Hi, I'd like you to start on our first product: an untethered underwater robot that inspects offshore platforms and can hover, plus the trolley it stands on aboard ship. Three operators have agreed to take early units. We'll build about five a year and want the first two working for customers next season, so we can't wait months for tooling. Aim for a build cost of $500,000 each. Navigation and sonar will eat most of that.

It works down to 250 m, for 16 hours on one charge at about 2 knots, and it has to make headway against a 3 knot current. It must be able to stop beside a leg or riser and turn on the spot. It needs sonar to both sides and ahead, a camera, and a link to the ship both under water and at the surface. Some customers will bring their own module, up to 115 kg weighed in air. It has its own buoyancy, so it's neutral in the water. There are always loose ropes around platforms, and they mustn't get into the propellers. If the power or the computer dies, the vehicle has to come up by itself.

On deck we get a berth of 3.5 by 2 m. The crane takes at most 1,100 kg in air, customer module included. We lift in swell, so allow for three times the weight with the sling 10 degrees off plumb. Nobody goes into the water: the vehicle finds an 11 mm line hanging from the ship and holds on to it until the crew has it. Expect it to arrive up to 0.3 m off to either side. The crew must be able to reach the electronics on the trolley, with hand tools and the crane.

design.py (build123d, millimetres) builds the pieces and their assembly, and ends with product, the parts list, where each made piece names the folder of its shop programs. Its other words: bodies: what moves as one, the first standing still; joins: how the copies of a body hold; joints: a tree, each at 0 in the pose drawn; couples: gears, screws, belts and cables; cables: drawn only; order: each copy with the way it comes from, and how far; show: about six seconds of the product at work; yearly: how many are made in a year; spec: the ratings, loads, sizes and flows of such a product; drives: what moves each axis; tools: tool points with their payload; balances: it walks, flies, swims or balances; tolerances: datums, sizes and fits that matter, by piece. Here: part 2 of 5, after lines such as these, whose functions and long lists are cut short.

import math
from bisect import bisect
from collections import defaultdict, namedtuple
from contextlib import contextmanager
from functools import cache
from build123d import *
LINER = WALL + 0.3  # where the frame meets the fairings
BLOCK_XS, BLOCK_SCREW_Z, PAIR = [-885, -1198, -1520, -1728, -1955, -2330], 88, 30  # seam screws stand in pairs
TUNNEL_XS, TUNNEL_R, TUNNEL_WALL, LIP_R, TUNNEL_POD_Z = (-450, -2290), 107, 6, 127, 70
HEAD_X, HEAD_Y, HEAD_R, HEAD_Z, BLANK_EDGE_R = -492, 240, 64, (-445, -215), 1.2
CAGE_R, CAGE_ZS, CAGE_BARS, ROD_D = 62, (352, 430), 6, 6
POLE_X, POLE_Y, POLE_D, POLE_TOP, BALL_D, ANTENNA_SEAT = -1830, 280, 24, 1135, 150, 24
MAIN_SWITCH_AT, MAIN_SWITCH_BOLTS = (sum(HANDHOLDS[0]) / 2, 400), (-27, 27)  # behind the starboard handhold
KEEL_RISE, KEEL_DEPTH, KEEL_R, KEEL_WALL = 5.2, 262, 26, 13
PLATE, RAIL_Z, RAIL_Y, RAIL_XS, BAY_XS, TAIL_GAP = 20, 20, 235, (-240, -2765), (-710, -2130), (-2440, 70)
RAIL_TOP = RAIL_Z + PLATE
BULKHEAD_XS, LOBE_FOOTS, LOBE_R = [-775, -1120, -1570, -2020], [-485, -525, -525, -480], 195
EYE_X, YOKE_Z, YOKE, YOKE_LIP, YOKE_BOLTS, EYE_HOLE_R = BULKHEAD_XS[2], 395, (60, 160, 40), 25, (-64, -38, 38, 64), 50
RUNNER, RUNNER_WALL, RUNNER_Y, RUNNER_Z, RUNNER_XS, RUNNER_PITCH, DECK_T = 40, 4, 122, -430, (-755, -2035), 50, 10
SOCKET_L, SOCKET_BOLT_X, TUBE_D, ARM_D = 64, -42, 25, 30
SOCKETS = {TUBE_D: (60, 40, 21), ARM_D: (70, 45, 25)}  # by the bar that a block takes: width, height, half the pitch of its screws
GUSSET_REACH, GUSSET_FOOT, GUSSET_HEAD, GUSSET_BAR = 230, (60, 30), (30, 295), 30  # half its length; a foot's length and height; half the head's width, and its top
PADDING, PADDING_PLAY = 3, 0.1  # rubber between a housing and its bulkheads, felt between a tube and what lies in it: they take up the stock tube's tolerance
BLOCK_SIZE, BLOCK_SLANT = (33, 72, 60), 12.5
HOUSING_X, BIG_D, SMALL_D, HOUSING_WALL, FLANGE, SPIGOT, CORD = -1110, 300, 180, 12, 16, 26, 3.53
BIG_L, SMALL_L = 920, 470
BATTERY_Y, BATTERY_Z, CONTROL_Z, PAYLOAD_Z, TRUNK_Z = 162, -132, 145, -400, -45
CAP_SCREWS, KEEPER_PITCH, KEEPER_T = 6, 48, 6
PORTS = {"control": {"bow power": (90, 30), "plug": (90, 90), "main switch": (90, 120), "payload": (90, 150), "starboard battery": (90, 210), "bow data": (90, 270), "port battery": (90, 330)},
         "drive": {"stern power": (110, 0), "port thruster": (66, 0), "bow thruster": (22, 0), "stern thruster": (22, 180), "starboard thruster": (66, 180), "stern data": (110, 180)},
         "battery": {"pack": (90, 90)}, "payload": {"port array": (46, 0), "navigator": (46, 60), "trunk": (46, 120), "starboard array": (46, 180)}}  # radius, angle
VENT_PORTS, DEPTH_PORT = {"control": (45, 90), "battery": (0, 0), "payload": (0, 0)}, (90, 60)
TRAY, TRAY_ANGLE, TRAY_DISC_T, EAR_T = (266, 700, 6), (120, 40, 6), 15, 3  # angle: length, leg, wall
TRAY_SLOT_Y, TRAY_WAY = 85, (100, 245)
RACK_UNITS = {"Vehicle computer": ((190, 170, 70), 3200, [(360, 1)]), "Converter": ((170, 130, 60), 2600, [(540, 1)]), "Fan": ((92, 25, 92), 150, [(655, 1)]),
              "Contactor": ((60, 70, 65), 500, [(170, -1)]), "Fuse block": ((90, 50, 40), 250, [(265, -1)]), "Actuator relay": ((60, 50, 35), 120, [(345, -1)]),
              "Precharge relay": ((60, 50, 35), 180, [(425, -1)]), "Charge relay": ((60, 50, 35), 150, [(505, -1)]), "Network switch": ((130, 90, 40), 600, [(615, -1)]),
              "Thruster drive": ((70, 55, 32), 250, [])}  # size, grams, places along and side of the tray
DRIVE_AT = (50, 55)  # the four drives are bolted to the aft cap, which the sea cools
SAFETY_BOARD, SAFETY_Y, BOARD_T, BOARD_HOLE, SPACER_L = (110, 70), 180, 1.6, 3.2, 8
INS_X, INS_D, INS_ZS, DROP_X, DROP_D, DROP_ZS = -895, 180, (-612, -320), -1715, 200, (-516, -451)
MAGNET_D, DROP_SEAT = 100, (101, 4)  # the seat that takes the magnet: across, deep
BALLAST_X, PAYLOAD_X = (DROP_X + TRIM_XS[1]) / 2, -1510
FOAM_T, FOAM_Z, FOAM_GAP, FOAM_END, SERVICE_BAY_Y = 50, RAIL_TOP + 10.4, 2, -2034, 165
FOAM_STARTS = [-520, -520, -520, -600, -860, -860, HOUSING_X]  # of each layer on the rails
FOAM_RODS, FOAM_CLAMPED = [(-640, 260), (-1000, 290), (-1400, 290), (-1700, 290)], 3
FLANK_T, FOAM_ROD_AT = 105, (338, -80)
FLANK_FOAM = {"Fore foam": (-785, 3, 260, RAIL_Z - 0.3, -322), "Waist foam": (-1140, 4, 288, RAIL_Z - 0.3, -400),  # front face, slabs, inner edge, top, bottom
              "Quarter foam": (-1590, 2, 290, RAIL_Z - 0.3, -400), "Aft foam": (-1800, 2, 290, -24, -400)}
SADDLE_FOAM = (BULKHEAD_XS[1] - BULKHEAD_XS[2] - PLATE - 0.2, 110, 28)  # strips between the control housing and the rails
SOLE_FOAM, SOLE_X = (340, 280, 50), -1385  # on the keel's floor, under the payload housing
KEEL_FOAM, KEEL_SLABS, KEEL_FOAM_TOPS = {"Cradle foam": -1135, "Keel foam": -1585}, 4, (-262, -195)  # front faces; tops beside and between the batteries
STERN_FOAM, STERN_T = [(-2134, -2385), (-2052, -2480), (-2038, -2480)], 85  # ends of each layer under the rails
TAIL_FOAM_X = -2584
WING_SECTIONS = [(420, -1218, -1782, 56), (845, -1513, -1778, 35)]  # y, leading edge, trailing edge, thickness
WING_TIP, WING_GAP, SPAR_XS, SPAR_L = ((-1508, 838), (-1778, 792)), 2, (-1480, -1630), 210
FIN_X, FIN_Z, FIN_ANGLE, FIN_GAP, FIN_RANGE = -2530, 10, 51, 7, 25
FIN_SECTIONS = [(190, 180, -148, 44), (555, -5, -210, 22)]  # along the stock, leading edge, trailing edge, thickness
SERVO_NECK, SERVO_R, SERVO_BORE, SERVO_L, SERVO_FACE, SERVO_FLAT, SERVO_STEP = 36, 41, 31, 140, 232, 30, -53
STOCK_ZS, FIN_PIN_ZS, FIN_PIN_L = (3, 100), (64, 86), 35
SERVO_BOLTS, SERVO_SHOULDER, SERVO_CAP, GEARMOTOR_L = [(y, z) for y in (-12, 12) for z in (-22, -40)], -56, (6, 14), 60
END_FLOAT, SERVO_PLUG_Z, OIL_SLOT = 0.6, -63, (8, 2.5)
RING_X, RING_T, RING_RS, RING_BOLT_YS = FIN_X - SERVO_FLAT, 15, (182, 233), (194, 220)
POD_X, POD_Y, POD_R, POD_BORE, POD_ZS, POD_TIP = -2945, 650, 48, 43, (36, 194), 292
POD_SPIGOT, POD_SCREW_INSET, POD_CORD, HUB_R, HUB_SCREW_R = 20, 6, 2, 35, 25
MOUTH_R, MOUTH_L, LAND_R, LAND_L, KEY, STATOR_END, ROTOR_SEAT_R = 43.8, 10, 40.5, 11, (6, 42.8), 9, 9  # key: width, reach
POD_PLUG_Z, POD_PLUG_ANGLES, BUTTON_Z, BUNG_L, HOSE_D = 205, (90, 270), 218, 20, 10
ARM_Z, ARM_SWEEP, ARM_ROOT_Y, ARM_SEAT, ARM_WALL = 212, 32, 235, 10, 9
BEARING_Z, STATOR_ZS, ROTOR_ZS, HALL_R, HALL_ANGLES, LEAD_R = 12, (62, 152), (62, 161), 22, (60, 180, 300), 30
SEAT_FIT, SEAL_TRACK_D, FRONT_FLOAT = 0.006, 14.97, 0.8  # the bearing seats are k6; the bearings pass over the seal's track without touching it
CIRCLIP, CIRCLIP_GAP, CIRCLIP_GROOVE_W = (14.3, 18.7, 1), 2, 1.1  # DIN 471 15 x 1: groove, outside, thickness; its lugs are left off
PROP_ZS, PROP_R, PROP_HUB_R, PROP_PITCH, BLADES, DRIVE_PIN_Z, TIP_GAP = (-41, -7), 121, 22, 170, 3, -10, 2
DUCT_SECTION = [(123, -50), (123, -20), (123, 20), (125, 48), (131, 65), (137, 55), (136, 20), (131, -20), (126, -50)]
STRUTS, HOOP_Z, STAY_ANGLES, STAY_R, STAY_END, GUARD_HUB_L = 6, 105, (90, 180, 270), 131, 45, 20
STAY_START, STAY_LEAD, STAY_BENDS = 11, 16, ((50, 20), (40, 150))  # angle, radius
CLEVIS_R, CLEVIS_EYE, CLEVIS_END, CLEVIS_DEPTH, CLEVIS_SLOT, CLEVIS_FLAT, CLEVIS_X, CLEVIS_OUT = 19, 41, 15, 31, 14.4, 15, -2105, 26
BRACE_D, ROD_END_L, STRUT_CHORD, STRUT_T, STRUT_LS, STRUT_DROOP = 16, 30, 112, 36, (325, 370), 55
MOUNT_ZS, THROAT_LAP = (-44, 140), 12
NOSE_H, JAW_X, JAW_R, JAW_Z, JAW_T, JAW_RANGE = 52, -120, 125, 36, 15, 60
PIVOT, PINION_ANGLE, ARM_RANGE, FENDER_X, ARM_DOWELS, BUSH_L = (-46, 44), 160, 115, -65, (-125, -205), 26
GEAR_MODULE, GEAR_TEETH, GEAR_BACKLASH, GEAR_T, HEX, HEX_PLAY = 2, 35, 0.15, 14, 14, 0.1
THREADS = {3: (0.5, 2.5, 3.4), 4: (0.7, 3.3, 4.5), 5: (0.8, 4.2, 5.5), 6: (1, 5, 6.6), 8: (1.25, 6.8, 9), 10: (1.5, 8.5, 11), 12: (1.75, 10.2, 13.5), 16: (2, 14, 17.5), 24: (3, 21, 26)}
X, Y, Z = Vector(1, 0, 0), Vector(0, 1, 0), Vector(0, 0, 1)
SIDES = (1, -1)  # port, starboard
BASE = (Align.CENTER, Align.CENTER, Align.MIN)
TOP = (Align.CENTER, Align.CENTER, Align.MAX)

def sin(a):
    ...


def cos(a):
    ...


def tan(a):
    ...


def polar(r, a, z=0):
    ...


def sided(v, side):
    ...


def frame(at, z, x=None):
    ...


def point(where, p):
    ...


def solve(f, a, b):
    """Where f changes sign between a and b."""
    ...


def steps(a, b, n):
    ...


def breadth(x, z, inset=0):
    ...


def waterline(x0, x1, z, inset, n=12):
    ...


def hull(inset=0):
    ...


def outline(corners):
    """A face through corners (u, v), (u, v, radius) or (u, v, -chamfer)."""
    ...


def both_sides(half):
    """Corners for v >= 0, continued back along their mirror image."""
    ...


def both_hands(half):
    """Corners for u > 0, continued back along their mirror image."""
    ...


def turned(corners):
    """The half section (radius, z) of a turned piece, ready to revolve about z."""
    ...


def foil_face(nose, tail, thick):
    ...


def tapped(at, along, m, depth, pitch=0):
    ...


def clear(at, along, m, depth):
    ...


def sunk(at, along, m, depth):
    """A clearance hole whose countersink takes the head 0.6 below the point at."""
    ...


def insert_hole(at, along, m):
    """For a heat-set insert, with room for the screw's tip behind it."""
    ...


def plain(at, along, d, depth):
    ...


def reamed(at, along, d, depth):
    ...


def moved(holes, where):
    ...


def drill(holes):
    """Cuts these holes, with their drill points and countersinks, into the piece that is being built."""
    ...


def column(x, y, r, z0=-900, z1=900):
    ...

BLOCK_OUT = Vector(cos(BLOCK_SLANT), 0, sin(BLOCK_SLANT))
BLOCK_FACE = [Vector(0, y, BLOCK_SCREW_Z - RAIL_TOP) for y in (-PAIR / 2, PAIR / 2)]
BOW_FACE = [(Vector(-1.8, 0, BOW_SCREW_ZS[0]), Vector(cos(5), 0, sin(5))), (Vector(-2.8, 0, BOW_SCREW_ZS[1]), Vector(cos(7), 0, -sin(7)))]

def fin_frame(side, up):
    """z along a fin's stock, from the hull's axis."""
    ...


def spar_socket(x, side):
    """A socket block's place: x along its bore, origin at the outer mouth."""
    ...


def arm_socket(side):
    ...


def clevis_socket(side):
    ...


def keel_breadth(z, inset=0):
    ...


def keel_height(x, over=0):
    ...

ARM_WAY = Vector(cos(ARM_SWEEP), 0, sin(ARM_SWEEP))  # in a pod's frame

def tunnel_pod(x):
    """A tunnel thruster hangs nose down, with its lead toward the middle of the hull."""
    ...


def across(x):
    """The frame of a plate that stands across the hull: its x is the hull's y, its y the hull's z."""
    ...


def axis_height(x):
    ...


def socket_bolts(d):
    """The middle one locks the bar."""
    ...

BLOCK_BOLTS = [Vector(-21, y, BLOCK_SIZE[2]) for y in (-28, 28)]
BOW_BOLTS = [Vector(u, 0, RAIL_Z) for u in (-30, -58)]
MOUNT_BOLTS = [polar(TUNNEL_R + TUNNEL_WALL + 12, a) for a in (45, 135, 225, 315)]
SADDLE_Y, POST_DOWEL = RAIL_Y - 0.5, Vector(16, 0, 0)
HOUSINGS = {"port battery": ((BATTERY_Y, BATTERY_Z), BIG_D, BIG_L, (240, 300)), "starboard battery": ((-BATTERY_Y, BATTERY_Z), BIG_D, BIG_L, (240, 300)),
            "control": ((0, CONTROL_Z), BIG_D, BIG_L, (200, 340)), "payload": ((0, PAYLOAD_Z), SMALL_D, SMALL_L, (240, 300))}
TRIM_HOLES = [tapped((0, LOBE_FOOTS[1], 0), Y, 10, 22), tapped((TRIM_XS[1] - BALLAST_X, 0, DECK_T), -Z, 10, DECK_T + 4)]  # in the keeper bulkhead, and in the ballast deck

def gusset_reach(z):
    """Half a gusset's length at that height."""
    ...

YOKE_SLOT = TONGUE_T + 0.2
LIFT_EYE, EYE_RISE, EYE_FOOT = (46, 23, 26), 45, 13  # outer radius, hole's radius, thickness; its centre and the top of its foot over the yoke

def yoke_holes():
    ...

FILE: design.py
def make_yoke():
    """It straddles the arch, and is one piece with the lifting eye, which lies fore and aft. Hung from that the vehicle lies 6 degrees nose down."""
    outer, hole, thick = LIFT_EYE
    with BuildPart() as eye:
        revolve(turned(both_sides([(outer, thick / 2), (hole, thick / 2, 6)])))
    with BuildPart() as yoke:
        with Locations((0, 0, -YOKE_LIP)):
            Box(*YOKE[:2], YOKE[2] + YOKE_LIP, align=BASE)
        Box(YOKE_SLOT, YOKE[1], YOKE_LIP, align=TOP, mode=Mode.SUBTRACT)
        with Locations((0, 0, YOKE[2])):
            Box(YOKE[0], thick, EYE_FOOT, align=BASE)
        add(Pos(0, 0, YOKE[2] + EYE_RISE) * Rot(90, 0, 0) * eye.part)
        drill(yoke_holes())
    return yoke.part


def block_section():
    width, _, height = BLOCK_SIZE
    rise = height - (BLOCK_SCREW_Z - RAIL_TOP)
    return [(-width, 0), (rise * tan(BLOCK_SLANT), 0), (rise * tan(BLOCK_SLANT), height - 2 * rise), (-rise * tan(BLOCK_SLANT), height), (-width, height)]


def block_holes():
    return [*(tapped(p, -BLOCK_OUT, 6, 18) for p in BLOCK_FACE), *(clear(p, -Z, 6, BLOCK_SIZE[2] + 1) for p in BLOCK_BOLTS)]


def make_seam_block():
    with BuildPart() as block:
        extrude(Plane.XZ * outline(block_section()), amount=BLOCK_SIZE[1] / 2, both=True)
        drill(block_holes())
    return block.part


BRACKET_FLAT = Rot(-90, 0, 0)  # from a bow seat to the bracket as it is cut


def bracket_holes():
    return moved([*(tapped(p, -n, 6, 17) for p, n in BOW_FACE), *(tapped(p, -Z, 6, 17) for p in BOW_BOLTS)], BRACKET_FLAT)


def make_bow_bracket():
    """Holds both fairings at the bow, and stands clear of the folded guide arm."""
    def on_face(k, z):
        p, n = BOW_FACE[k]
        return p.X - 0.4 - (z - p.Z) * n.Z / n.X, z
    with BuildPart() as bracket:
        with BuildSketch():
            add(outline([(-72, RAIL_Z), on_face(0, RAIL_Z), on_face(0, -4), (-22, -4, 6), (-22, -58, 6), on_face(1, -58), on_face(1, -86), (-48, -86, 8), (-72, -20, 20)]))
        extrude(amount=PLATE / 2, both=True)
        drill(bracket_holes())
    return bracket.part


def socket_holes(d):
    left, lock, right = socket_bolts(d)
    return [plain((0, 0, 0), -X, d + 0.4, SOCKET_L + 1), tapped(left, -Z, 8, 20), tapped(right, -Z, 8, 20), clear(lock, -Z, 8, 14)]


def socket_block(d):
    with BuildPart() as block:
        with Locations((0, 0, RAIL_Z)):
            Box(SOCKET_L, *SOCKETS[d][:2], align=(Align.MAX, Align.CENTER, Align.MAX))
        drill(socket_holes(d))
    return block.part


def make_socket_block():
    return socket_block(TUBE_D)


def make_outrigger_socket():
    return socket_block(ARM_D)


RING = frame((RING_X - RING_T, 0, FIN_Z), X, Y)
FINS = [(side, up) for up in SIDES for side in SIDES]


def servo_frame(side, up):
    return fin_frame(side, up) * Pos(0, 0, SERVO_FACE)


def ring_bolts():
    """On the ring's aft face: those into the rails, and those into each servo."""
    rails = [Vector(RING_X - RING_T, side * y, RAIL_Z + PLATE / 2) for side in SIDES for y in RING_BOLT_YS]
    return [rails, *([point(servo_frame(*fin), (-SERVO_FLAT - RING_T, y, z)) for y, z in SERVO_BOLTS] for fin in FINS)]


def ring_holes():
    return moved([clear(p, X, 6, RING_T + 1) for spots in ring_bolts() for p in spots], RING.inverse())


def make_servo_ring():
    with BuildPart() as ring:
        with BuildSketch():
            Circle(RING_RS[1])
            Circle(RING_RS[0], mode=Mode.SUBTRACT)
        extrude(amount=RING_T)
        drill(ring_holes())
    return ring.part


DECK_BOLT_XS = {INS_X: (-85, 85), BALLAST_X: (-130, 130)}


def runner_holes():
    xs = [*BULKHEAD_XS, *(x + d for x, ds in DECK_BOLT_XS.items() for d in ds)]
    row = [x for x in range(RUNNER_XS[0] - RUNNER_PITCH, RUNNER_XS[1], -RUNNER_PITCH) if min(abs(x - v) for v in xs) > 14]
    ways = [h for x in xs for h in (plain((x, 0, -RUNNER / 2), Z, 15, RUNNER_WALL + 1), clear((x, 0, RUNNER / 2), -Z, 8, RUNNER_WALL + 1))]  # a head passes the lower wall
    return ways + [clear((x, -RUNNER / 2, 0), Y, 8, RUNNER + 1) for x in row]


def make_runner():
    """Perforated tube: two of them are the frame that carries the keel's payload."""
    with BuildPart() as runner:
        with BuildSketch(Plane.YZ.offset(RUNNER_XS[1])):
            RectangleRounded(RUNNER, RUNNER, 1)
            Rectangle(RUNNER - 2 * RUNNER_WALL, RUNNER - 2 * RUNNER_WALL, mode=Mode.SUBTRACT)
        extrude(amount=RUNNER_XS[0] - RUNNER_XS[1])
        drill(runner_holes())
    return runner.part


INS_BOLTS = [polar(INS_D / 2 + 17, a) for a in (55, 125, 235, 305)]
DECK_Z, MAGNET_LEAD_X = RUNNER_Z + RUNNER / 2, DROP_X - 35


def deck_holes(x):
    holes = [tapped((d, side * RUNNER_Y, DECK_T), -Z, 8, DECK_T + 3) for d in DECK_BOLT_XS[x] for side in SIDES]
    if x == INS_X:
        return holes + [tapped(p + Z * DECK_T, -Z, 6, DECK_T + 3) for p in INS_BOLTS]
    return holes + [clear((DROP_X - x, 0, DECK_T), -Z, 10, DECK_T + 1), plain((MAGNET_LEAD_X - x, 0, DECK_T), -Z, 14, DECK_T + 1), TRIM_HOLES[1]]


def deck(x):
    with BuildPart() as plate:
        with BuildSketch():
            RectangleRounded(2 * DECK_BOLT_XS[x][1] + 38, 2 * RUNNER_Y + RUNNER, 10)
            if x == INS_X:
                Circle(INS_D / 2 + 0.5, mode=Mode.SUBTRACT)
        extrude(amount=DECK_T)
        drill(deck_holes(x))
    return plate.part


def make_navigator_deck():
    return deck(INS_X)


def make_ballast_deck():
    return deck(BALLAST_X)


DROP_T = DROP_ZS[1] - DROP_ZS[0]
DROP_HOLE = clear((0, 0, 0), -Z, 10, DROP_T + 1)


def make_drop_weight():
    """Its seat lies flat on the magnet, and keeps it over the keel's opening; its hole lets water in behind it, so that it comes away. On deck the trolley's shelf presses it up."""
    with BuildPart() as weight:
        Cylinder(DROP_D / 2, DROP_T, align=TOP)
        Cylinder(DROP_SEAT[0] / 2, DROP_SEAT[1], align=TOP, mode=Mode.SUBTRACT)
        drill([DROP_HOLE])
    return weight.part


POST_D, POST_L, HEAD_SPIGOT = 50, RAIL_Z - HEAD_Z[1], (25, 30)
POST_SCREW = Vector(0, POST_D / 2, HEAD_SPIGOT[1] / 2 - POST_L)
HEAD_POST_HOLES = [tapped((0, 0, 0), -Z, 8, 24), reamed(POST_DOWEL, -Z, 6, 13), plain((0, 0, -POST_L), Z, HEAD_SPIGOT[0], HEAD_SPIGOT[1] + 2), sunk(POST_SCREW, -Y, 6, 15)]


def make_head_post():
    """A dowel clocks it to the rail, and a cross screw clocks the homing head to it."""
    with BuildPart() as post:
        Cylinder(POST_D / 2, POST_L, align=TOP)
        drill(HEAD_POST_HOLES)
    return post.part


POLE_L, POLE_WALL, POLE_THREADS = POLE_TOP - BALL_D + ANTENNA_SEAT - RAIL_Z, 5, (PLATE + 18, ANTENNA_SEAT + 5)


def make_pole():
    """Threaded M24 at both ends: into the rail, where a nut locks it, and into the antenna, where it bottoms."""
    with BuildPart() as pole:
        Cylinder(POLE_D / 2, POLE_L, align=BASE)
        Cylinder(POLE_D / 2 - POLE_WALL, POLE_L, align=BASE, mode=Mode.SUBTRACT)
    return pole.part


# ---------------------------------------------------------------- pressure housings: z = 0 is the front face, and they run toward -z

def housing_frame(name):
    return across(HOUSING_X) * Pos(HOUSINGS[name][0])


def seat_r(d):
    return d / 2 - HOUSING_WALL + 1


def cap_screws(d):
    return [polar((d / 2 + seat_r(d)) / 2, 360 * (k + 0.5) / CAP_SCREWS) for k in range(CAP_SCREWS)]


def tube_holes(d, length):
    return [tapped(p - Z * z, into, 5, 16) for z, into in ((FLANGE, -Z), (length - FLANGE, Z)) for p in cap_screws(d)]


def housing_tube(d, length):
    seat, bore = seat_r(d), d / 2 - HOUSING_WALL
    end = [(bore, -FLANGE - SPIGOT - 4), (seat, -FLANGE - SPIGOT - 2), (seat, -FLANGE - 3), (seat + 0.8, -FLANGE), (d / 2, -FLANGE)]
    with BuildPart() as tube:
        revolve(turned(end + [(r, -length - z) for r, z in end[::-1]]))
        drill(tube_holes(d, length))
    return tube.part


def make_housing_tube():
    return housing_tube(BIG_D, BIG_L)


def make_payload_tube():
    return housing_tube(SMALL_D, SMALL_L)


def gland_groove(r, z, cord):
    """Corners of an O-ring's groove in a spigot of radius r, toward -z: a fifth of squeeze."""
    root, half = r - round(0.8 * cord, 1), round(0.68 * cord, 1)
    return [(r, z + half), (root, z + half), (root, z - half), (r, z - half)]


RING_ZS = (-FLANGE - 8, -FLANGE - 17)
CAP_T = FLANGE + SPIGOT
TIE_HOLE = tapped(-Z * CAP_T, Z, 12, 22)
BRACKET_BOLTS = (-40, 40)
TRAY_FRAME = frame((0, -TRAY[2] / 2, -CAP_T), Y, X)  # y runs aft along the tray


DRIVE_SEATS = [frame((u * DRIVE_AT[0], v * DRIVE_AT[1], -CAP_T), -Z, X) for u in SIDES for v in SIDES]


def core_r(d):
    """Radius of what lies in a housing."""
    return d / 2 - HOUSING_WALL - PADDING


def ear_screws(size):
    return [Vector(way * (size[0] / 2 + 7), way * (size[1] / 2 - 12), EAR_T) for way in SIDES]


DRIVE_SCREWS = [point(seat, p) for seat in DRIVE_SEATS for p in ear_screws(RACK_UNITS["Thruster drive"][0])]


def cap_holes(d, name=None):
    """name: the housing whose front this cap shuts, or "drive"; a blind cap has none."""
    holes = [clear(p, -Z, 5, FLANGE + 1) for p in cap_screws(d)]
    if not name:
        return [*holes, TIE_HOLE]
    kind = name.split()[-1]
    ports = [*PORTS[kind].values(), *([VENT_PORTS[kind]] if kind in VENT_PORTS else []), *[DEPTH_PORT] * (kind == "control")]
    holes += [tapped(polar(*port), -Z, 16, 16, 1.5)._replace(depth=CAP_T + 1) for port in ports]
    if kind == "drive":
        return holes + [tapped(p + Z * EAR_T, Z, 4, 11) for p in DRIVE_SCREWS]
    holes += [tapped(polar(d / 2 - KEEPER_PITCH / 2, a), -Z, 8, 16) for a in HOUSINGS[name][3]]
    return holes + moved([tapped((x, 0, -25), -Y, 6, 14) for x in BRACKET_BOLTS if kind == "control"], TRAY_FRAME)


def end_cap(d, kind=None):
    r = seat_r(d) - 0.05
    with BuildPart() as cap:
        revolve(turned([(0, 0), (d / 2, 0, -1), (d / 2, -FLANGE), (r, -FLANGE), *(c for z in RING_ZS for c in gland_groove(r, z, CORD)), (r, -CAP_T, -1.5), (0, -CAP_T)]))
        drill(cap_holes(d, kind))
    return cap.part


def make_blind_cap():
    return end_cap(BIG_D)


def make_battery_cap():
    return end_cap(BIG_D, "port battery")


def make_control_cap():
    return end_cap(BIG_D, "control")


def make_drive_cap():
    """The drives' 300 W pass through it to the sea, with a rise of 15 K."""
    return end_cap(BIG_D, "drive")


def make_payload_blind_cap():
    return end_cap(SMALL_D)


def make_payload_cap():
    return end_cap(SMALL_D, "payload")


def make_keeper():
    with BuildPart() as keeper:
        with BuildSketch():
            SlotCenterToCenter(KEEPER_PITCH, 24)
            with GridLocations(KEEPER_PITCH, 0, 2, 1):
                Circle(THREADS[8][2] / 2, mode=Mode.SUBTRACT)
        extrude(amount=KEEPER_T)
    return keeper.part


ANGLE_HOLES = [h for x in BRACKET_BOLTS for h in (clear((x, TRAY_ANGLE[2], 25), -Y, 6, TRAY_ANGLE[2] + 1), tapped((x, 25, 0), Z, 6, TRAY_ANGLE[2] + 3))]
TRAY_END = TRAY[1] + 2 * TRAY_ANGLE[2]
DISC_HOLES = [tapped((x, 25 + TRAY[2] / 2, TRAY_DISC_T), -Z, 6, TRAY_DISC_T + 3) for x in BRACKET_BOLTS]


def make_tray_disc():
    """Carries the tray's far end in the tube's bore; the fan's air passes its windows."""
    with BuildPart() as disc:
        with BuildSketch():
            Circle(core_r(BIG_D))
            for y, r in ((-60, 50), (88, 32)):
                with Locations((0, y)):
                    Circle(r, mode=Mode.SUBTRACT)
        extrude(amount=TRAY_DISC_T)
        drill(DISC_HOLES)
    return disc.part


def make_tray_angle():
    length, leg, wall = TRAY_ANGLE
    with BuildPart() as angle:
        extrude(Plane.YZ * outline([(0, 0), (leg, 0), (leg, wall), (wall, wall), (wall, leg), (0, leg)]), amount=length / 2, both=True)
        drill(ANGLE_HOLES)
    return angle.part


def rack_seat(y, side):
    return Pos(0, y, TRAY[2]) if side > 0 else Pos(0, y, 0) * Rot(0, 180, 0)


SAFETY_HOLES = [Vector(x * (SAFETY_BOARD[0] / 2 - 5), y * (SAFETY_BOARD[1] / 2 - 5)) for x in SIDES for y in SIDES]


def tray_holes():
    spots = [point(rack_seat(*seat), p) for size, _, seats in RACK_UNITS.values() for seat in seats for p in ear_screws(size)]
    holes = [tapped((p.X, p.Y, TRAY[2]), -Z, 4, TRAY[2] + 2) for p in spots] + [tapped(p + (0, SAFETY_Y, TRAY[2]), -Z, 3, TRAY[2] + 2) for p in SAFETY_HOLES]
    return holes + [clear((x, y, TRAY[2]), -Z, 6, TRAY[2] + 1) for x in BRACKET_BOLTS for y in (25, TRAY_END - 25)]


def make_tray():
    """The fan carries the 130 W of computer and converter from this plate to the tube's wall, with a rise of 20 K."""
    with BuildPart() as tray:
        with BuildSketch():
            with Locations((0, TRAY_END / 2)):
                RectangleRounded(*TRAY[:2], 8)
            with Locations((0, TRAY_SLOT_Y)):
                SlotOverall(150, 36, mode=Mode.SUBTRACT)
            with Locations([(side * TRAY_WAY[0], TRAY_WAY[1]) for side in SIDES]):
                Circle(18, mode=Mode.SUBTRACT)
        extrude(amount=TRAY[2])
        drill(tray_holes())
    return tray.part


def make_safety_board():
    with BuildPart() as board:
        with BuildSketch():
            Rectangle(*SAFETY_BOARD)
            with Locations(SAFETY_HOLES):
                Circle(BOARD_HOLE / 2, mode=Mode.SUBTRACT)
        extrude(amount=BOARD_T)
    return board.part


# ---------------------------------------------------------------- buoyancy foam

def layer_z(k):
    return FOAM_Z + k * FOAM_T


def layer_holes(k):
    """The rods pass through the lowest layers."""
    return [plain((x, y, FOAM_T), -Z, 11, FOAM_T) for x, y in FOAM_RODS if k < FOAM_CLAMPED]


def foam_layer(k):
    """One slab of the stack on the port rail; the starboard stack has the same slabs turned over. Caps and battery modules come up through the bay between them."""
    low, high = layer_z(k), layer_z(k + 1)
    z, inset = (BLOCK_SCREW_Z, LINER + BLOCK_SIZE[0] + FOAM_GAP) if k < 2 else (high, LINER + FOAM_GAP)
    aft = max(FOAM_END, solve(lambda x: breadth(x, z, inset) - 70, EYE_X, -2830))
    nearest = min(abs(low - CONTROL_Z), abs(high - CONTROL_Z)) if k > 2 else 0
    gusset = low < GUSSET_HEAD[1]
    bays = [(0, HOUSING_X, 0, SERVICE_BAY_Y)] * (FOAM_STARTS[k] > HOUSING_X)  # fore and aft ends, inner and outer edges
    bays += [(HOUSING_X + 20, FOAM_END - 20, 0, math.sqrt((BIG_D / 2)**2 - nearest**2) + FOAM_GAP)] if nearest < BIG_D / 2 else []
    bays += [(x + 28, x - 28, 0, LOBE_R + FOAM_GAP) for x in BULKHEAD_XS[1::2] if low < CONTROL_Z]
    arch = SADDLE_Y + PLATE + 14 if gusset else SADDLE_Y + FOAM_GAP - (low - GUSSET_HEAD[1]) * (SADDLE_Y - YOKE[1] / 2) / (YOKE_Z - GUSSET_HEAD[1])
    bays += [(EYE_X + 36, EYE_X - 36, 0, arch)]
    bays += [(EYE_X + EYE_HOLE_R, EYE_X - EYE_HOLE_R, 0, 20)] * (not gusset)  # the top slabs go down past the lifting eye
    reach = gusset_reach(low if k > 1 else FOAM_Z) + 8
    bays += [(EYE_X + reach, EYE_X - reach, SADDLE_Y - FOAM_GAP, SADDLE_Y + PLATE + FOAM_GAP)] * gusset
    bays += [(MAIN_SWITCH_AT[0] + 44, MAIN_SWITCH_AT[0] - 44, MAIN_SWITCH_AT[1] - 24, 600)] * (k < 2)
    wells = [(POLE_X, POLE_Y, POLE_D / 2 + 12)] + [(x, y, 17) for x, y in FOAM_RODS if k >= FOAM_CLAMPED]  # a socket wrench reaches the nuts
    wells += [(*tuple(point(spar_socket(x, 1), socket_bolts(TUBE_D)[1]))[:2], 10) for x in SPAR_XS]  # and a key the spars' lock screws
    with BuildPart() as slab:
        with BuildSketch():
            with BuildLine():
                edge = Spline(waterline(FOAM_STARTS[k], aft, z, inset, 24))
                Polyline(edge @ 1, ((edge @ 1).X, FOAM_GAP), ((edge @ 0).X, FOAM_GAP), edge @ 0)
            make_face()
            for x0, x1, y0, y1 in bays:
                add(outline([(x0, y0 or -20, 8), (x0, y1, 8), (x1, y1, 8), (x1, y0 or -20, 8)]), mode=Mode.SUBTRACT)
            for x, y, r in wells:
                wall = breadth(x, z, inset) - y - r
                with Locations((x, y + 50 * (wall < 10))):  # one near the edge is cut open
                    SlotOverall(2 * r + 100, 2 * r, 90, mode=Mode.SUBTRACT) if wall < 10 else Circle(r, mode=Mode.SUBTRACT)
        extrude(amount=FOAM_T)
        drill(layer_holes(k))
    return slab.part


def make_foam_layer_a():
    return foam_layer(1)


def make_foam_layer_b():
    return foam_layer(2)


def make_foam_layer_c():
    return foam_layer(3)


def make_foam_layer_d():
    return foam_layer(4)


def make_foam_layer_e():
    return foam_layer(5)


def make_foam_layer_f():
    return foam_layer(6)


FLANK_HOLE = plain((*FOAM_ROD_AT, FLANK_T / 2), -Z, 11, FLANK_T)


def flank_foam(name):
    """A slab that stands across the hull under the port rail, threaded on a rod. A battery's cap passes the fore ones."""
    x, count, inner, top, bottom = FLANK_FOAM[name]
    ends = (x, x - count * FLANK_T)
    sockets_within, under = [spar_socket(v, 1).position.Y - SOCKET_L - 4 for v in SPAR_XS if ends[1] < v < x], RAIL_Z - SOCKETS[TUBE_D][1] - 4
    with BuildPart() as slab:
        with BuildSketch():
            with Locations((0, axis_height(sum(ends) / 2))):
                Circle(min(breadth(v, axis_height(v), LINER) for v in ends) - FOAM_GAP)
            add(outline([(inner, top), (inner, bottom), (600, bottom), (600, top)]), mode=Mode.INTERSECT)
            with Locations((BATTERY_Y, BATTERY_Z)):
                Circle(BIG_D / 2 + (PADDING if x < HOUSING_X else 8), mode=Mode.SUBTRACT)
            for y in sockets_within:
                add(outline([(y, 60), (y, under, 12), (600, under), (600, 60)]), mode=Mode.SUBTRACT)
        extrude(amount=FLANK_T / 2, both=True)
        drill([FLANK_HOLE])
    return slab.part


def keel_foam(name):
    """A slab that stands astride the runners and fills the keel up to the batteries."""
    aft = KEEL_FOAM[name] - KEEL_SLABS * FLANK_T
    floor, (shoulder, ridge), leg = keel_height(aft, KEEL_WALL + FOAM_GAP), KEEL_FOAM_TOPS, RUNNER_Y + RUNNER / 2 + 0.2
    over_payload = aft > HOUSING_X - SMALL_L
    seat = DECK_Z + 0.2 + DECK_T * (not over_payload)
    with BuildPart() as slab:
        with BuildSketch():
            add(outline(both_hands([(BATTERY_Y / 2, ridge), (BATTERY_Y, shoulder), (keel_breadth(shoulder, KEEL_WALL + FOAM_GAP), shoulder), (keel_breadth(floor, KEEL_WALL + FOAM_GAP), floor, 12),
                                    (leg, floor), (leg, seat)])))
            with Locations([(side * BATTERY_Y, BATTERY_Z) for side in SIDES]):
                Circle(BIG_D / 2 + PADDING, mode=Mode.SUBTRACT)
            with Locations([(side * (leg - 7), seat - 7) for side in SIDES]):  # room for the cutter
                Circle(11, mode=Mode.SUBTRACT)
            with Locations((0, PAYLOAD_Z if over_payload else seat + 12)):  # the payload housing, or the screws and the lead on the ballast deck
                Circle(SMALL_D / 2 + PADDING if over_payload else 28, mode=Mode.SUBTRACT)
        extrude(amount=FLANK_T / 2, both=True)
    return slab.part


def stern_z(k):
    return RAIL_Z - 0.1 - (k + 1) * STERN_T


def stern_foam(k):
    """A slab under the port rail, beside the stern tunnel."""
    (fore, aft), x = STERN_FOAM[k], TUNNEL_XS[1]
    with BuildPart() as slab:
        with BuildSketch():
            with BuildLine():
                edge = Spline(waterline(fore, aft, stern_z(k), LINER + FOAM_GAP))
                Polyline(edge @ 1, (aft, FOAM_GAP), (x, FOAM_GAP), (x, 45), (fore, 45), edge @ 0)
            make_face()
            with Locations((x, 0)):
                Circle(TUNNEL_R + TUNNEL_WALL + FOAM_GAP + 22 * (k == 0), mode=Mode.SUBTRACT)
        extrude(amount=STERN_T)
    return slab.part


def make_stern_foam_a():
    return stern_foam(0)


def make_stern_foam_b():
    return stern_foam(1)


def make_stern_foam_c():
    return stern_foam(2)


def tail_foam(k):
    """A disc in the tail cone, slid over the ends of the rails."""
    x = TAIL_FOAM_X - (k + 1) * FOAM_T
    with BuildPart() as disc:
        with BuildSketch():
            with Locations((0, axis_height(x))):
                Circle(breadth(x, axis_height(x), LINER) - FOAM_GAP)
            with Locations([(side * (TAIL_GAP[1] + 143), RAIL_Z + PLATE / 2) for side in SIDES]):
                RectangleRounded(300, PLATE + 0.3, 7, mode=Mode.SUBTRACT)
        extrude(amount=FOAM_T)
    return disc.part


def make_tail_foam_a():
    return tail_foam(0)


def make_tail_foam_b():
    return tail_foam(1)


def make_tail_foam_c():
    return tail_foam(2)


def make_cradle_foam():
    return keel_foam("Cradle foam")


def make_keel_foam():
    return keel_foam("Keel foam")


def make_fore_foam():
    return flank_foam("Fore foam")


def make_waist_foam():
    return flank_foam("Waist foam")


def make_quarter_foam():
    return flank_foam("Quarter foam")


def make_aft_foam():
    return flank_foam("Aft foam")


def make_sole_foam():
    with BuildPart() as slab:
        Box(*SOLE_FOAM, align=BASE)
    return slab.part


def make_saddle_foam():
    with BuildPart() as strip:
        Box(*SADDLE_FOAM, align=TOP)
    return strip.part


# ---------------------------------------------------------------- wings and fins

def foil_loft(sections, plane):
    return Solid.make_loft([plane(span) * foil_face(*sizes).outer_wire() for span, *sizes in sections], ruled=True)


def wing_plan():
    """The port wing seen from above: its root follows the hull, and its tip is raked."""
    (x0, y0), (x1, y1) = WING_TIP
    root = Edge.make_spline([Vector(x, y) for x, y in waterline(-1200, -1800, axis_height(EYE_X), -WING_GAP, 6)])
    tips = [Vector(x, y0 + (y1 - y0) * (x - x0) / (x1 - x0)) for x in (-1800, x0 + 30)]
    ends = [root @ 1, *tips, Vector((root @ 0).X, tips[1].Y), root @ 0]
    return Face(Wire([root, *map(Edge.make_line, ends, ends[1:])]))

def spar_end(x):
    return spar_socket(x, 1).position.Y - SOCKET_L + SPAR_L


def wing_holes():
    return [plain((x, WING_SECTIONS[0][0], 0), Y, TUBE_D + 0.2, spar_end(x) - WING_SECTIONS[0][0] + 1) for x in SPAR_XS]


def wing_foil():
    return foil_loft(WING_SECTIONS, lambda y: Plane.XZ.offset(-y))


def make_wing_half_b():
    """The port wing's lower half. The starboard wing is the port one turned over."""
    with BuildPart() as half:
        add(wing_foil())
        extrude(wing_plan(), amount=50, dir=-Z, mode=Mode.INTERSECT)
        drill(wing_holes())
    return half.part


def make_wing_half_a():
    with BuildPart() as half:
        add(make_wing_half_b())
        mirror(about=Plane.XY, mode=Mode.REPLACE)
    return half.part


SPAR_HOLE = tapped((SOCKET_BOLT_X, 0, TUBE_D / 2), -Z, 8, 15)  # for the lock screw, in a socket's frame


def make_spar():
    with BuildPart() as spar:
        with BuildSketch(Plane.YZ.offset(-SOCKET_L)):
            Circle(TUBE_D / 2)
        extrude(amount=SPAR_L)
        drill([SPAR_HOLE])
    return spar.part


def make_fin():
    """In its servo's frame. The root is cut to clear the hull as it swings in a lower place, where the tilted hull comes nearest."""
    with BuildPart() as fin:
        add(foil_loft(FIN_SECTIONS, lambda z: Plane.XY.offset(z - SERVO_FACE)))
        add(hull(-FIN_GAP).moved(servo_frame(1, -1).inverse()), mode=Mode.SUBTRACT)
        add(column(0, 0, TUBE_D / 2 + 0.15, z1=STOCK_ZS[1] + 1), mode=Mode.SUBTRACT)
        drill([plain((0, -22, z), Y, 6.2, 45) for z in FIN_PIN_ZS])
    return fin.part


COUPLING = [polar(8.5, a) for a in range(0, 360, 90)]  # the four dowels that turn a stock
STOCK_SEAT, STOCK_DOWEL_D = 28, 4.05  # the dowels are pressed into the shaft, and are a slip fit in the stock
FIN_PIN_HOLES = [tapped((0, -TUBE_D / 2, z), Y, 6, TUBE_D + 3) for z in FIN_PIN_ZS]


def stock_holes():
    return [reamed(p + Z * STOCK_ZS[0], Z, STOCK_DOWEL_D, 10) for p in COUPLING] + FIN_PIN_HOLES


def make_fin_stock():
    z0, z1 = STOCK_ZS
    with BuildPart() as stock:
        revolve(turned([(4.25, z0), (TUBE_D / 2, z0, -0.5), (TUBE_D / 2, z1, -1), (7, z1), (7, STOCK_SEAT), (4.25, STOCK_SEAT)]))
        drill(stock_holes())
    return stock.part


SERVO_CAP_SCREWS = [polar((SERVO_R + SERVO_BORE) / 2, a) for a in (0, 120, 240)]
GEARMOTOR_SCREWS = [polar(22, a) for a in (60, 150, 240, 330)]
SERVO_CAP_Z = -SERVO_L + SERVO_CAP[1]
COLLAR_TOP = SERVO_SHOULDER - 3 - END_FLOAT
COLLAR_Z = COLLAR_TOP - 4
SERVO_PLUG = frame((SERVO_R - 0.3, 0, SERVO_PLUG_Z), X)


def servo_holes():
    bleed = tapped((SERVO_R, 0, SERVO_PLUG_Z), -X, 8, SERVO_R - SERVO_BORE + 3, 1)
    return [tapped((-SERVO_FLAT, y, z), X, 6, 12) for y, z in SERVO_BOLTS] + [tapped(p - Z * SERVO_L, Z, 4, 13) for p in SERVO_CAP_SCREWS] + [bleed]


def make_servo_housing():
    """Two lip seals and two bushes carry the shaft; the gearmotor lies in oil behind them."""
    with BuildPart() as housing:
        revolve(turned([(18, 0), (SERVO_NECK, 0, -1), (SERVO_NECK, SERVO_STEP), (SERVO_R, SERVO_STEP, -1), (SERVO_R, -SERVO_L, -0.5),
                        (SERVO_BORE + 0.6, -SERVO_L), (SERVO_BORE, -SERVO_L + 2), (SERVO_BORE, SERVO_SHOULDER - 1.5), (14, SERVO_SHOULDER - 1.5), (14, -14), (17.5, -14), (17.5, -1.5)]))
        with Locations((-SERVO_FLAT, 0, SERVO_STEP)):
            Box(20, 80, 100, align=(Align.MAX, Align.CENTER, Align.MIN), mode=Mode.SUBTRACT)
        drill(servo_holes())
    return housing.part


def servo_cap_holes():
    z = -SERVO_L - SERVO_CAP[0]
    return [clear(p + Z * z, Z, 4, sum(SERVO_CAP) + 1 if p in GEARMOTOR_SCREWS else SERVO_CAP[0] + 1) for p in SERVO_CAP_SCREWS + GEARMOTOR_SCREWS]


SERVO_PORT = tapped(Z * (-SERVO_L - SERVO_CAP[0]), Z, 10, 11, 1)._replace(depth=sum(SERVO_CAP) + 1)


def make_servo_cap():
    """Oil from the hose passes under the gearmotor by the slot, and on round its case."""
    r, z = SERVO_BORE - 0.04, -SERVO_L - SERVO_CAP[0]
    with BuildPart() as cap:
        revolve(turned([(0, SERVO_CAP_Z), (r, SERVO_CAP_Z, -1), *gland_groove(r, -SERVO_L + 7, POD_CORD), (r, -SERVO_L), (SERVO_R, -SERVO_L), (SERVO_R, z, -0.5), (0, z)]))
        with Locations((0, 0, SERVO_CAP_Z)):
            Box(2 * SERVO_R, *OIL_SLOT, align=TOP, mode=Mode.SUBTRACT)
        drill([*servo_cap_holes(), SERVO_PORT])
    return cap.part


SHAFT_SCREW = tapped(Z * STOCK_ZS[0], -Z, 8, 18)
DRIVE_STUDS = [polar(8, a) for a in (90, 270)]


def servo_shaft_holes():
    return [reamed(p + Z * STOCK_ZS[0], -Z, 4, 9) for p in COUPLING] + [plain(p + Z * COLLAR_Z, Z, 5.1, 9) for p in DRIVE_STUDS]


def make_servo_shaft():
    r = TUBE_D / 2 - 0.03
    with BuildPart() as shaft:
        revolve(turned([(0, STOCK_ZS[0]), (r, STOCK_ZS[0], -1), (r, COLLAR_TOP), (16, COLLAR_TOP), (16, COLLAR_Z, -0.5), (0, COLLAR_Z)]))
        drill([SHAFT_SCREW, *servo_shaft_holes()])
    return shaft.part


# ---------------------------------------------------------------- thrusters and outriggers

POD_INNER_ZS = (POD_ZS[0] + POD_SPIGOT, POD_ZS[1] - POD_SPIGOT)
POD_RING_ZS = (POD_ZS[0] + 15, POD_ZS[1] - 15)
POD_SCREWS = [[(polar(POD_R, a, z), polar(1, a)) for a in (60, 180, 300)] for z in (POD_ZS[0] + POD_SCREW_INSET, POD_ZS[1] - POD_SCREW_INSET)]
HUB_SCREWS = [polar(HUB_SCREW_R, a) for a in (30, 150, 270)]
HALL_SCREWS = [polar(33, a) for a in (120, 240)]
HALL_Z, HALL_PLUG_R = POD_INNER_ZS[1] - SPACER_L, 32
FRONT_BEARING_Z = POD_INNER_ZS[1] + 2
FRONT_SEAT_Z, CIRCLIP_Z = FRONT_BEARING_Z + 8 + FRONT_FLOAT, BEARING_Z - CIRCLIP[2]
REAR_JOURNAL_R, FRONT_JOURNAL_R = (15 + SEAT_FIT) / 2, (12 + SEAT_FIT) / 2
LAND_ZS = (STATOR_ZS[0] + STATOR_END - LAND_L, STATOR_ZS[0] + STATOR_END)


def pod_spigot(z, way):
    """Corners of a spigot, from its shoulder at z to its end: a pilot for the tube's mouth, then the O-ring."""
    r, pilot = POD_BORE - 0.04, z + way * (MOUTH_L - 0.5)
    return [(POD_R, z), (MOUTH_R - 0.04, z), (MOUTH_R - 0.04, pilot), (r, pilot), *gland_groove(r, POD_RING_ZS[way < 0], POD_CORD)[::-way], (r, z + way * POD_SPIGOT, -1)]


def bell_holes():
    return [tapped(p, Z, 4, 10) for p in HUB_SCREWS] + [tapped(p - n * 4, -n, 4, 11) for p, n in POD_SCREWS[0]]


def make_rear_bell():
    """Seats for a 15 x 28 x 7 lip seal and, H7, for two 6002 bearings."""
    with BuildPart() as bell:
        revolve(turned([(14, 0, -0.5), (14, 7), (12, 7), (12, BEARING_Z), (16.01, BEARING_Z), (16.01, POD_INNER_ZS[0], -1), *pod_spigot(POD_ZS[0], 1)[::-1],
                        (POD_R, POD_ZS[0] - 3), (HUB_R, 21), (HUB_R, 0, -0.5)]))
        drill(bell_holes())
    return bell.part


def pod_tube_holes():
    return [sunk(p + n * 0.5, -n, 4, 7) for row in POD_SCREWS for p, n in row]


def make_pod_tube():
    """The O-rings pass the screw holes in its wider mouths. The stator stops on the land, whose keyway times it to the Hall board."""
    def end(z, way):
        return [(POD_R, z), (MOUTH_R, z, -0.4), (MOUTH_R, z + way * MOUTH_L), (POD_BORE, z + way * (MOUTH_L + 2.5))]
    with BuildPart() as tube:
        revolve(turned([*end(POD_ZS[0], 1), (POD_BORE, LAND_ZS[0]), (LAND_R, LAND_ZS[0]), (LAND_R, LAND_ZS[1]), (POD_BORE, LAND_ZS[1]), *end(POD_ZS[1], -1)[::-1]]))
        with Locations((0, 0, LAND_ZS[0])):
            Box(KEY[1], KEY[0], LAND_L, align=(Align.MIN, Align.CENTER, Align.MIN), mode=Mode.SUBTRACT)
        drill(pod_tube_holes())
    return tube.part


ARM_SOCKET = plain(Z * ARM_Z + ARM_WAY * 70, -ARM_WAY, ARM_D + 0.25, 70.2 - ARM_SEAT)  # with room for the glue
POD_THREAD = tapped(Z * POD_TIP, -Z, 12, 22)
POD_PLUGS = [frame(polar(POD_R - 0.3, a, POD_PLUG_Z), polar(1, a)) for a in POD_PLUG_ANGLES]
BUTTON = frame((-POD_R, 0, BUTTON_Z), -X)


def pod_nose_holes():
    z = POD_INNER_ZS[1]
    holes = [tapped(p - n * 4, -n, 4, 11) for p, n in POD_SCREWS[1]] + [tapped(p + Z * z, Z, 3, 8) for p in HALL_SCREWS]
    for a in POD_PLUG_ANGLES:  # to fill and to bleed
        holes += [plain(polar(LEAD_R, a, z), Z, 5, POD_PLUG_Z - z), tapped(polar(POD_R, a, POD_PLUG_Z), -polar(1, a), 8, 11, 1)._replace(depth=POD_R - LEAD_R + 2)]
    return holes + [tapped(BUTTON.position, X, 8, 15), ARM_SOCKET, plain((LEAD_R, 0, z), Z, 12, ARM_Z + LEAD_R * tan(ARM_SWEEP) - z - 5)]


def make_pod_nose():
    """Carries the 6001 front bearing, H7; the motor's lead and the oil pass by the socket for the arm."""
    with BuildPart() as nose:
        revolve(turned([(0, POD_TIP), (CLEVIS_R, POD_TIP), (POD_R, POD_TIP - 32, 55), *pod_spigot(POD_ZS[1], -1),
                        (14.01, POD_INNER_ZS[1], -0.5), (14.01, FRONT_SEAT_Z), (10, FRONT_SEAT_Z), (10, FRONT_BEARING_Z + 12), (0, FRONT_BEARING_Z + 12)]))
        drill([POD_THREAD, *pod_nose_holes()])
    return nose.part


SHAFT_END = PROP_ZS[0] - 17
DRIVE_PIN = reamed((0, -7.5, DRIVE_PIN_Z), Y, 5, 17)


def make_thruster_shaft():
    """The 6002 pair takes thrust astern from the shoulder, and thrust ahead from a circlip, whose groove is set to the measured pair within 0.05."""
    z, front = PROP_ZS[0], FRONT_BEARING_Z  # the propeller's washer is drawn up against the shoulder at z
    track, root, seat = SEAL_TRACK_D / 2, CIRCLIP[0] / 2, CIRCLIP_Z + CIRCLIP_GROOVE_W
    with BuildPart() as shaft:
        revolve(turned([(0, SHAFT_END), (5, SHAFT_END, -1), (5, z - 3), (4, z - 3), (4, z), (track, z, -0.8), (track, CIRCLIP_Z), (root, CIRCLIP_Z), (root, seat),
                        (REAR_JOURNAL_R, seat), (REAR_JOURNAL_R, BEARING_Z + 18), (10, BEARING_Z + 18), (10, ROTOR_ZS[0]), (ROTOR_SEAT_R, ROTOR_ZS[0]),
                        (ROTOR_SEAT_R, front - 6, -0.5), (8, front - 6), (8, front), (FRONT_JOURNAL_R, front), (FRONT_JOURNAL_R, front + 9, -0.5), (0, front + 9)]))
        drill([DRIVE_PIN])
    return shaft.part


def make_hall_board():
    with BuildPart() as board:
        with BuildSketch():
            Circle(POD_BORE - 3)
            Circle(15, mode=Mode.SUBTRACT)
            with Locations((LEAD_R, 0)):
                Circle(6, mode=Mode.SUBTRACT)
            with Locations(HALL_SCREWS):
                Circle(BOARD_HOLE / 2, mode=Mode.SUBTRACT)
        extrude(amount=BOARD_T)
    return board.part


def propeller(radius):
    """Wide-tipped, right-handed blades of even pitch; the slot in the hub takes the drive pin."""
    z0, z1 = PROP_ZS
    sections = []
    for r in steps(PROP_HUB_R - 6, radius + 1, 5):
        lean = math.degrees(math.atan(PROP_PITCH / (math.tau * r)))
        chord = min(18 + 0.58 * r, 26 / sin(lean))
        sections.append(Pos(r, 0, (z0 + z1) / 2 - 1) * Rot(lean, 0, 0) * Plane.YZ.location * Wire.make_ellipse(chord / 2, 7 - r / 24))
    with BuildPart() as prop:
        with PolarLocations(0, BLADES):
            add(Solid.make_loft(sections) & column(0, 0, radius))
        revolve(turned([(0, z0), (PROP_HUB_R - 5, z0), (PROP_HUB_R, z0 + 4), (PROP_HUB_R, z1), (0, z1)]))
        add(column(0, 0, 7.6), mode=Mode.SUBTRACT)
        with Locations((0, 0, DRIVE_PIN_Z - 2.5)):
            Box(5.4, 31, 10, align=BASE, mode=Mode.SUBTRACT)
    return prop.part


def make_right_propeller():
    return propeller(PROP_R)


def make_left_propeller():
    """Turns against the right one, so that their torques cancel."""
    with BuildPart() as prop:
        add(make_right_propeller())
        mirror(about=Plane.XZ, mode=Mode.REPLACE)
    return prop.part


def make_tunnel_propeller():
    return propeller(TUNNEL_R - TIP_GAP)


def spider(radius):
    """Adds the hub that is screwed to a rear bell, and its struts."""
    revolve(turned([(13, -5), (HUB_R + 1, -5), (HUB_R + 6, 2), (HUB_R + 6, 20), (HUB_R + 0.2, 20), (HUB_R + 0.2, 0), (13, 0)]))
    for k in range(STRUTS):
        extrude(frame(polar(HUB_R + 2, 360 * k / STRUTS, 10), polar(1, 360 * k / STRUTS), Z) * Face(Wire.make_ellipse(9.8, 4.5)), amount=radius - HUB_R)


HUB_HOLES = [sunk(p - Z * 5.5, Z, 4, 7) for p in HUB_SCREWS]


def make_duct():
    with BuildPart() as duct:
        with BuildSketch(Plane.XZ):
            with BuildLine():
                Line(DUCT_SECTION[0], DUCT_SECTION[2])
                Spline(DUCT_SECTION[2:], tangents=[(0, 1), (-0.15, -1)])
                Line(DUCT_SECTION[-1], DUCT_SECTION[0])
            make_face()
        revolve()
        spider(PROP_R + TIP_GAP + 2)
        drill(HUB_HOLES + [plain(polar(STAY_R, a, 70), -Z, ROD_D + 0.2, 70 - STAY_END) for a in STAY_ANGLES])
    return duct.part


MOUNT_FLANGE_Z = TUNNEL_POD_Z - RAIL_Z
MOUNT_HOLES = [insert_hole(p + Z * MOUNT_FLANGE_Z, Z, 6) for p in MOUNT_BOLTS]


def make_tunnel_mount():
    (z0, z1), r = MOUNT_ZS, TUNNEL_R + TUNNEL_WALL
    with BuildPart() as mount:
        revolve(turned([(TUNNEL_R, z0), (TUNNEL_R + 3, z0), (TUNNEL_R + 3, z0 + THROAT_LAP), (r, z0 + THROAT_LAP), (r, MOUNT_FLANGE_Z), (r + 22, MOUNT_FLANGE_Z), (r + 22, MOUNT_FLANGE_Z + 14),
                        (r, MOUNT_FLANGE_Z + 14), (r, z1 - THROAT_LAP), (TUNNEL_R + 3, z1 - THROAT_LAP), (TUNNEL_R + 3, z1), (TUNNEL_R, z1)]))
        spider(TUNNEL_R + 1)
        drill(HUB_HOLES + MOUNT_HOLES)
    return mount.part


STAY_Z = POD_TIP + GUARD_HUB_L / 2


def stay_runs():
    """The two straight lengths of a guard's stay that follow its bends."""
    (a, r), (b, big) = STAY_BENDS
    slant = (STAY_R - STAY_START - STAY_LEAD - r * sin(a) - big * (1 - sin(a))) / cos(a)
    return slant, STAY_Z - r * (1 - cos(a)) - slant * sin(a) - big * cos(a) - STAY_END


def make_guard_stay():
    with BuildPart() as stay:
        with BuildLine(mode=Mode.PRIVATE) as path:
            line = Line((STAY_START, STAY_Z), (STAY_START + STAY_LEAD, STAY_Z))
            heading = 0
            for (angle, r), run in zip(STAY_BENDS, stay_runs()):
                arc = JernArc(line @ 1, polar(1, heading), r, -angle)
                heading -= angle
                line = PolarLine(arc @ 1, run, heading)
        sweep(Plane((STAY_START, 0, STAY_Z), z_dir=X) * Face(Wire.make_circle(ROD_D / 2)), Plane.XZ * path.wire())
    return stay.part


def make_guard_hoop():
    with BuildPart() as hoop:
        Torus(STAY_R + ROD_D, ROD_D / 2)
    return hoop.part


GUARD_HUB_HOLES = [plain(polar(CLEVIS_R, a, GUARD_HUB_L / 2), -polar(1, a), ROD_D + 0.2, CLEVIS_R - STAY_START) for a in STAY_ANGLES]
GUARD_HUB_BORE = plain(Z * GUARD_HUB_L, -Z, 12.5, GUARD_HUB_L + 1)


def make_guard_hub():
    with BuildPart() as hub:
        Cylinder(CLEVIS_R, GUARD_HUB_L, align=BASE)
        drill([GUARD_HUB_BORE, *GUARD_HUB_HOLES])
    return hub.part


def clevis_pin(eye):
    return plain((0, CLEVIS_FLAT, eye), -Y, 10.1, 2 * CLEVIS_FLAT + 1)


def clevis_blank(eye, shank):
    with BuildPart() as blank:
        revolve(turned([(0, eye + CLEVIS_END), (CLEVIS_R, eye + CLEVIS_END, -2), (CLEVIS_R, 0), *shank]))
    return blank.part


def clevis(eye, blank, holes=()):
    """A fork for a rod end, its pin along y."""
    with BuildPart() as fork:
        add(blank)
        with Locations((0, 0, eye - CLEVIS_DEPTH + CLEVIS_END)):
            Box(50, CLEVIS_SLOT, 50, align=BASE, mode=Mode.SUBTRACT)
            with Locations([(0, side * (CLEVIS_FLAT + 5), 0) for side in SIDES]):
                Box(50, 10, 50, align=BASE, mode=Mode.SUBTRACT)
        drill([clevis_pin(eye), *holes])
    return fork.part


POD_EYE = CLEVIS_EYE - GUARD_HUB_L
STUD_RELIEF, JAM_NUT_T = 4, 6
POD_CLEVIS_Z = POD_TIP + GUARD_HUB_L + JAM_NUT_T + STUD_RELIEF
STUD_L = POD_CLEVIS_Z - POD_TIP + 18
IN_SOCKET = Location(Plane((0, 0, 0), x_dir=Y, z_dir=X))  # from a socket's frame to that of the clevis in it
CLEVIS_LOCK = moved([SPAR_HOLE], IN_SOCKET.inverse())


def pod_clevis_blank():
    return clevis_blank(POD_EYE, [(4.7, 0), (4.7, -STUD_RELIEF), (6, -STUD_RELIEF), (6, -STUD_L, -1), (0, -STUD_L)])


def hull_clevis_blank():
    return clevis_blank(CLEVIS_EYE, [(TUBE_D / 2, 0), (TUBE_D / 2, -SOCKET_L, -1), (0, -SOCKET_L)])


def make_pod_clevis():
    """It is turned until its fork lies level; a thin nut then locks it and clamps the guard."""
    return clevis(POD_EYE, pod_clevis_blank())


def make_hull_clevis():
    return clevis(CLEVIS_EYE, hull_clevis_blank(), CLEVIS_LOCK)


def main_pod(side):
    return frame((POD_X, side * POD_Y, 0), X, -side * Y)


ARM_REACH = (POD_Y - ARM_ROOT_Y) / cos(ARM_SWEEP)  # from the socket's mouth to the pod's axis
ARM_END = ARM_REACH - ARM_SEAT
ARM_SLOT, ARM_BUNG_D, ARM_BUNG_DEPTH = 14, 17, 50


def arm_holes():
    """The lock screw comes from above; the starboard arm is the same piece turned over, so it has a hole on each side."""
    return [tapped((SOCKET_BOLT_X, 0, ARM_D / 2), -Z, 8, ARM_D + 3), plain(X * ARM_END, -X, 15, ARM_BUNG_DEPTH + 26), plain(X * ARM_END, -X, ARM_BUNG_D + 0.5, ARM_BUNG_DEPTH)]


ARM_SLOT_X = ARM_REACH - LEAD_R / cos(ARM_SWEEP)  # the slot is open to the arm's end, so that the arm slides over the motor's lead
ARM_SLOT_FACE = Plane.XZ * outline(both_sides([(ARM_SLOT_X, ARM_SLOT / 2, 6), (ARM_END + 12, ARM_SLOT / 2, 6)]))


def make_outrigger_arm():
    """It floods from its inner end as far as the bung; the pod's oil hose lies in its bore."""
    with BuildPart() as arm:
        with BuildSketch(Plane.YZ.offset(-SOCKET_L)):
            Circle(ARM_D / 2)
            Circle(ARM_D / 2 - ARM_WALL, mode=Mode.SUBTRACT)
        extrude(amount=SOCKET_L + ARM_END)
        extrude(ARM_SLOT_FACE, amount=ARM_D, dir=Y, mode=Mode.SUBTRACT)
        drill(arm_holes())
    return arm.part


BUNG_HOLE = tapped(Z * BUNG_L, -Z, 10, 12, 1)._replace(depth=BUNG_L + 1)


def bung(d):
    """Glued in, and insulating. It takes a hose end, whose bore passes the motor's wires and the oil round them."""
    with BuildPart() as plug:
        Cylinder(d / 2, BUNG_L, align=BASE)
        drill([BUNG_HOLE])
    return plug.part


def make_arm_bung():
    return bung(ARM_BUNG_D)


def make_lead_bung():
    return bung(ARM_D)


def arm_bung(side):
    return arm_socket(side) * frame(X * (ARM_END - ARM_BUNG_DEPTH + BUNG_L), -X)


def lead_bung(x):
    return tunnel_pod(x) * frame(Z * ARM_Z + ARM_WAY * 42, ARM_WAY)


def brace_eyes(side):
    return point(main_pod(side), Z * (POD_CLEVIS_Z + POD_EYE)), point(clevis_socket(side), X * CLEVIS_EYE)


BRACE_L = (brace_eyes(1)[1] - brace_eyes(1)[0]).length - 2 * ROD_END_L
BRACE_HOLES = [tapped((0, 0, 0), Z, 10, 22), tapped(Z * BRACE_L, -Z, 10, 22)]


def make_brace():
    with BuildPart() as brace:
        Cylinder(BRACE_D / 2, BRACE_L, align=BASE)
        drill(BRACE_HOLES)
    return brace.part


def strut_fairing(bore, length):
    with BuildPart() as fairing:
        add(foil_loft([(z, 0.24 * STRUT_CHORD, -0.76 * STRUT_CHORD, STRUT_T) for z in (0, length)], Plane.XY.offset))
        add(column(0, 0, bore / 2), mode=Mode.SUBTRACT)
    return fairing.part


def make_arm_fairing():
    return strut_fairing(ARM_D + 0.4, STRUT_LS[0])


def make_brace_fairing():
    """It swivels on the brace, and trails in the stream."""
    return strut_fairing(BRACE_D + 0.8, STRUT_LS[1])


# ---------------------------------------------------------------- nose gear: guide arms steer an 11 mm recovery line into the notch, where it presses a switch, and the jaw shuts behind it

IDLER_AT, PINION_AT = (Vector(PIVOT) + polar(k * GEAR_MODULE * GEAR_TEETH, PINION_ANGLE) for k in (1, 2))
ACTUATORS = {"jaw": Vector(JAW_X, 0), "port": PINION_AT, "starboard": sided(PINION_AT, -1)}
ROPE_WAY = polar(1, 60)
PIVOT_WELL_R, LEDGE_X = 15, RAIL_XS[0] + 2


def jaw_pocket():
    r = JAW_R + 3.5
    corners = [(-19, -19, 18), (r + 25, -19, 7), (r + 25, 42, 7), tuple(polar(r, 19))[:2], (*tuple(polar(r / cos(29), 48))[:2], r - 3), (*tuple(polar(r, 77) + polar(14, 167))[:2], 7), (-19, 16, 18)]
    return Pos(JAW_X, 0, JAW_Z) * outline(corners)
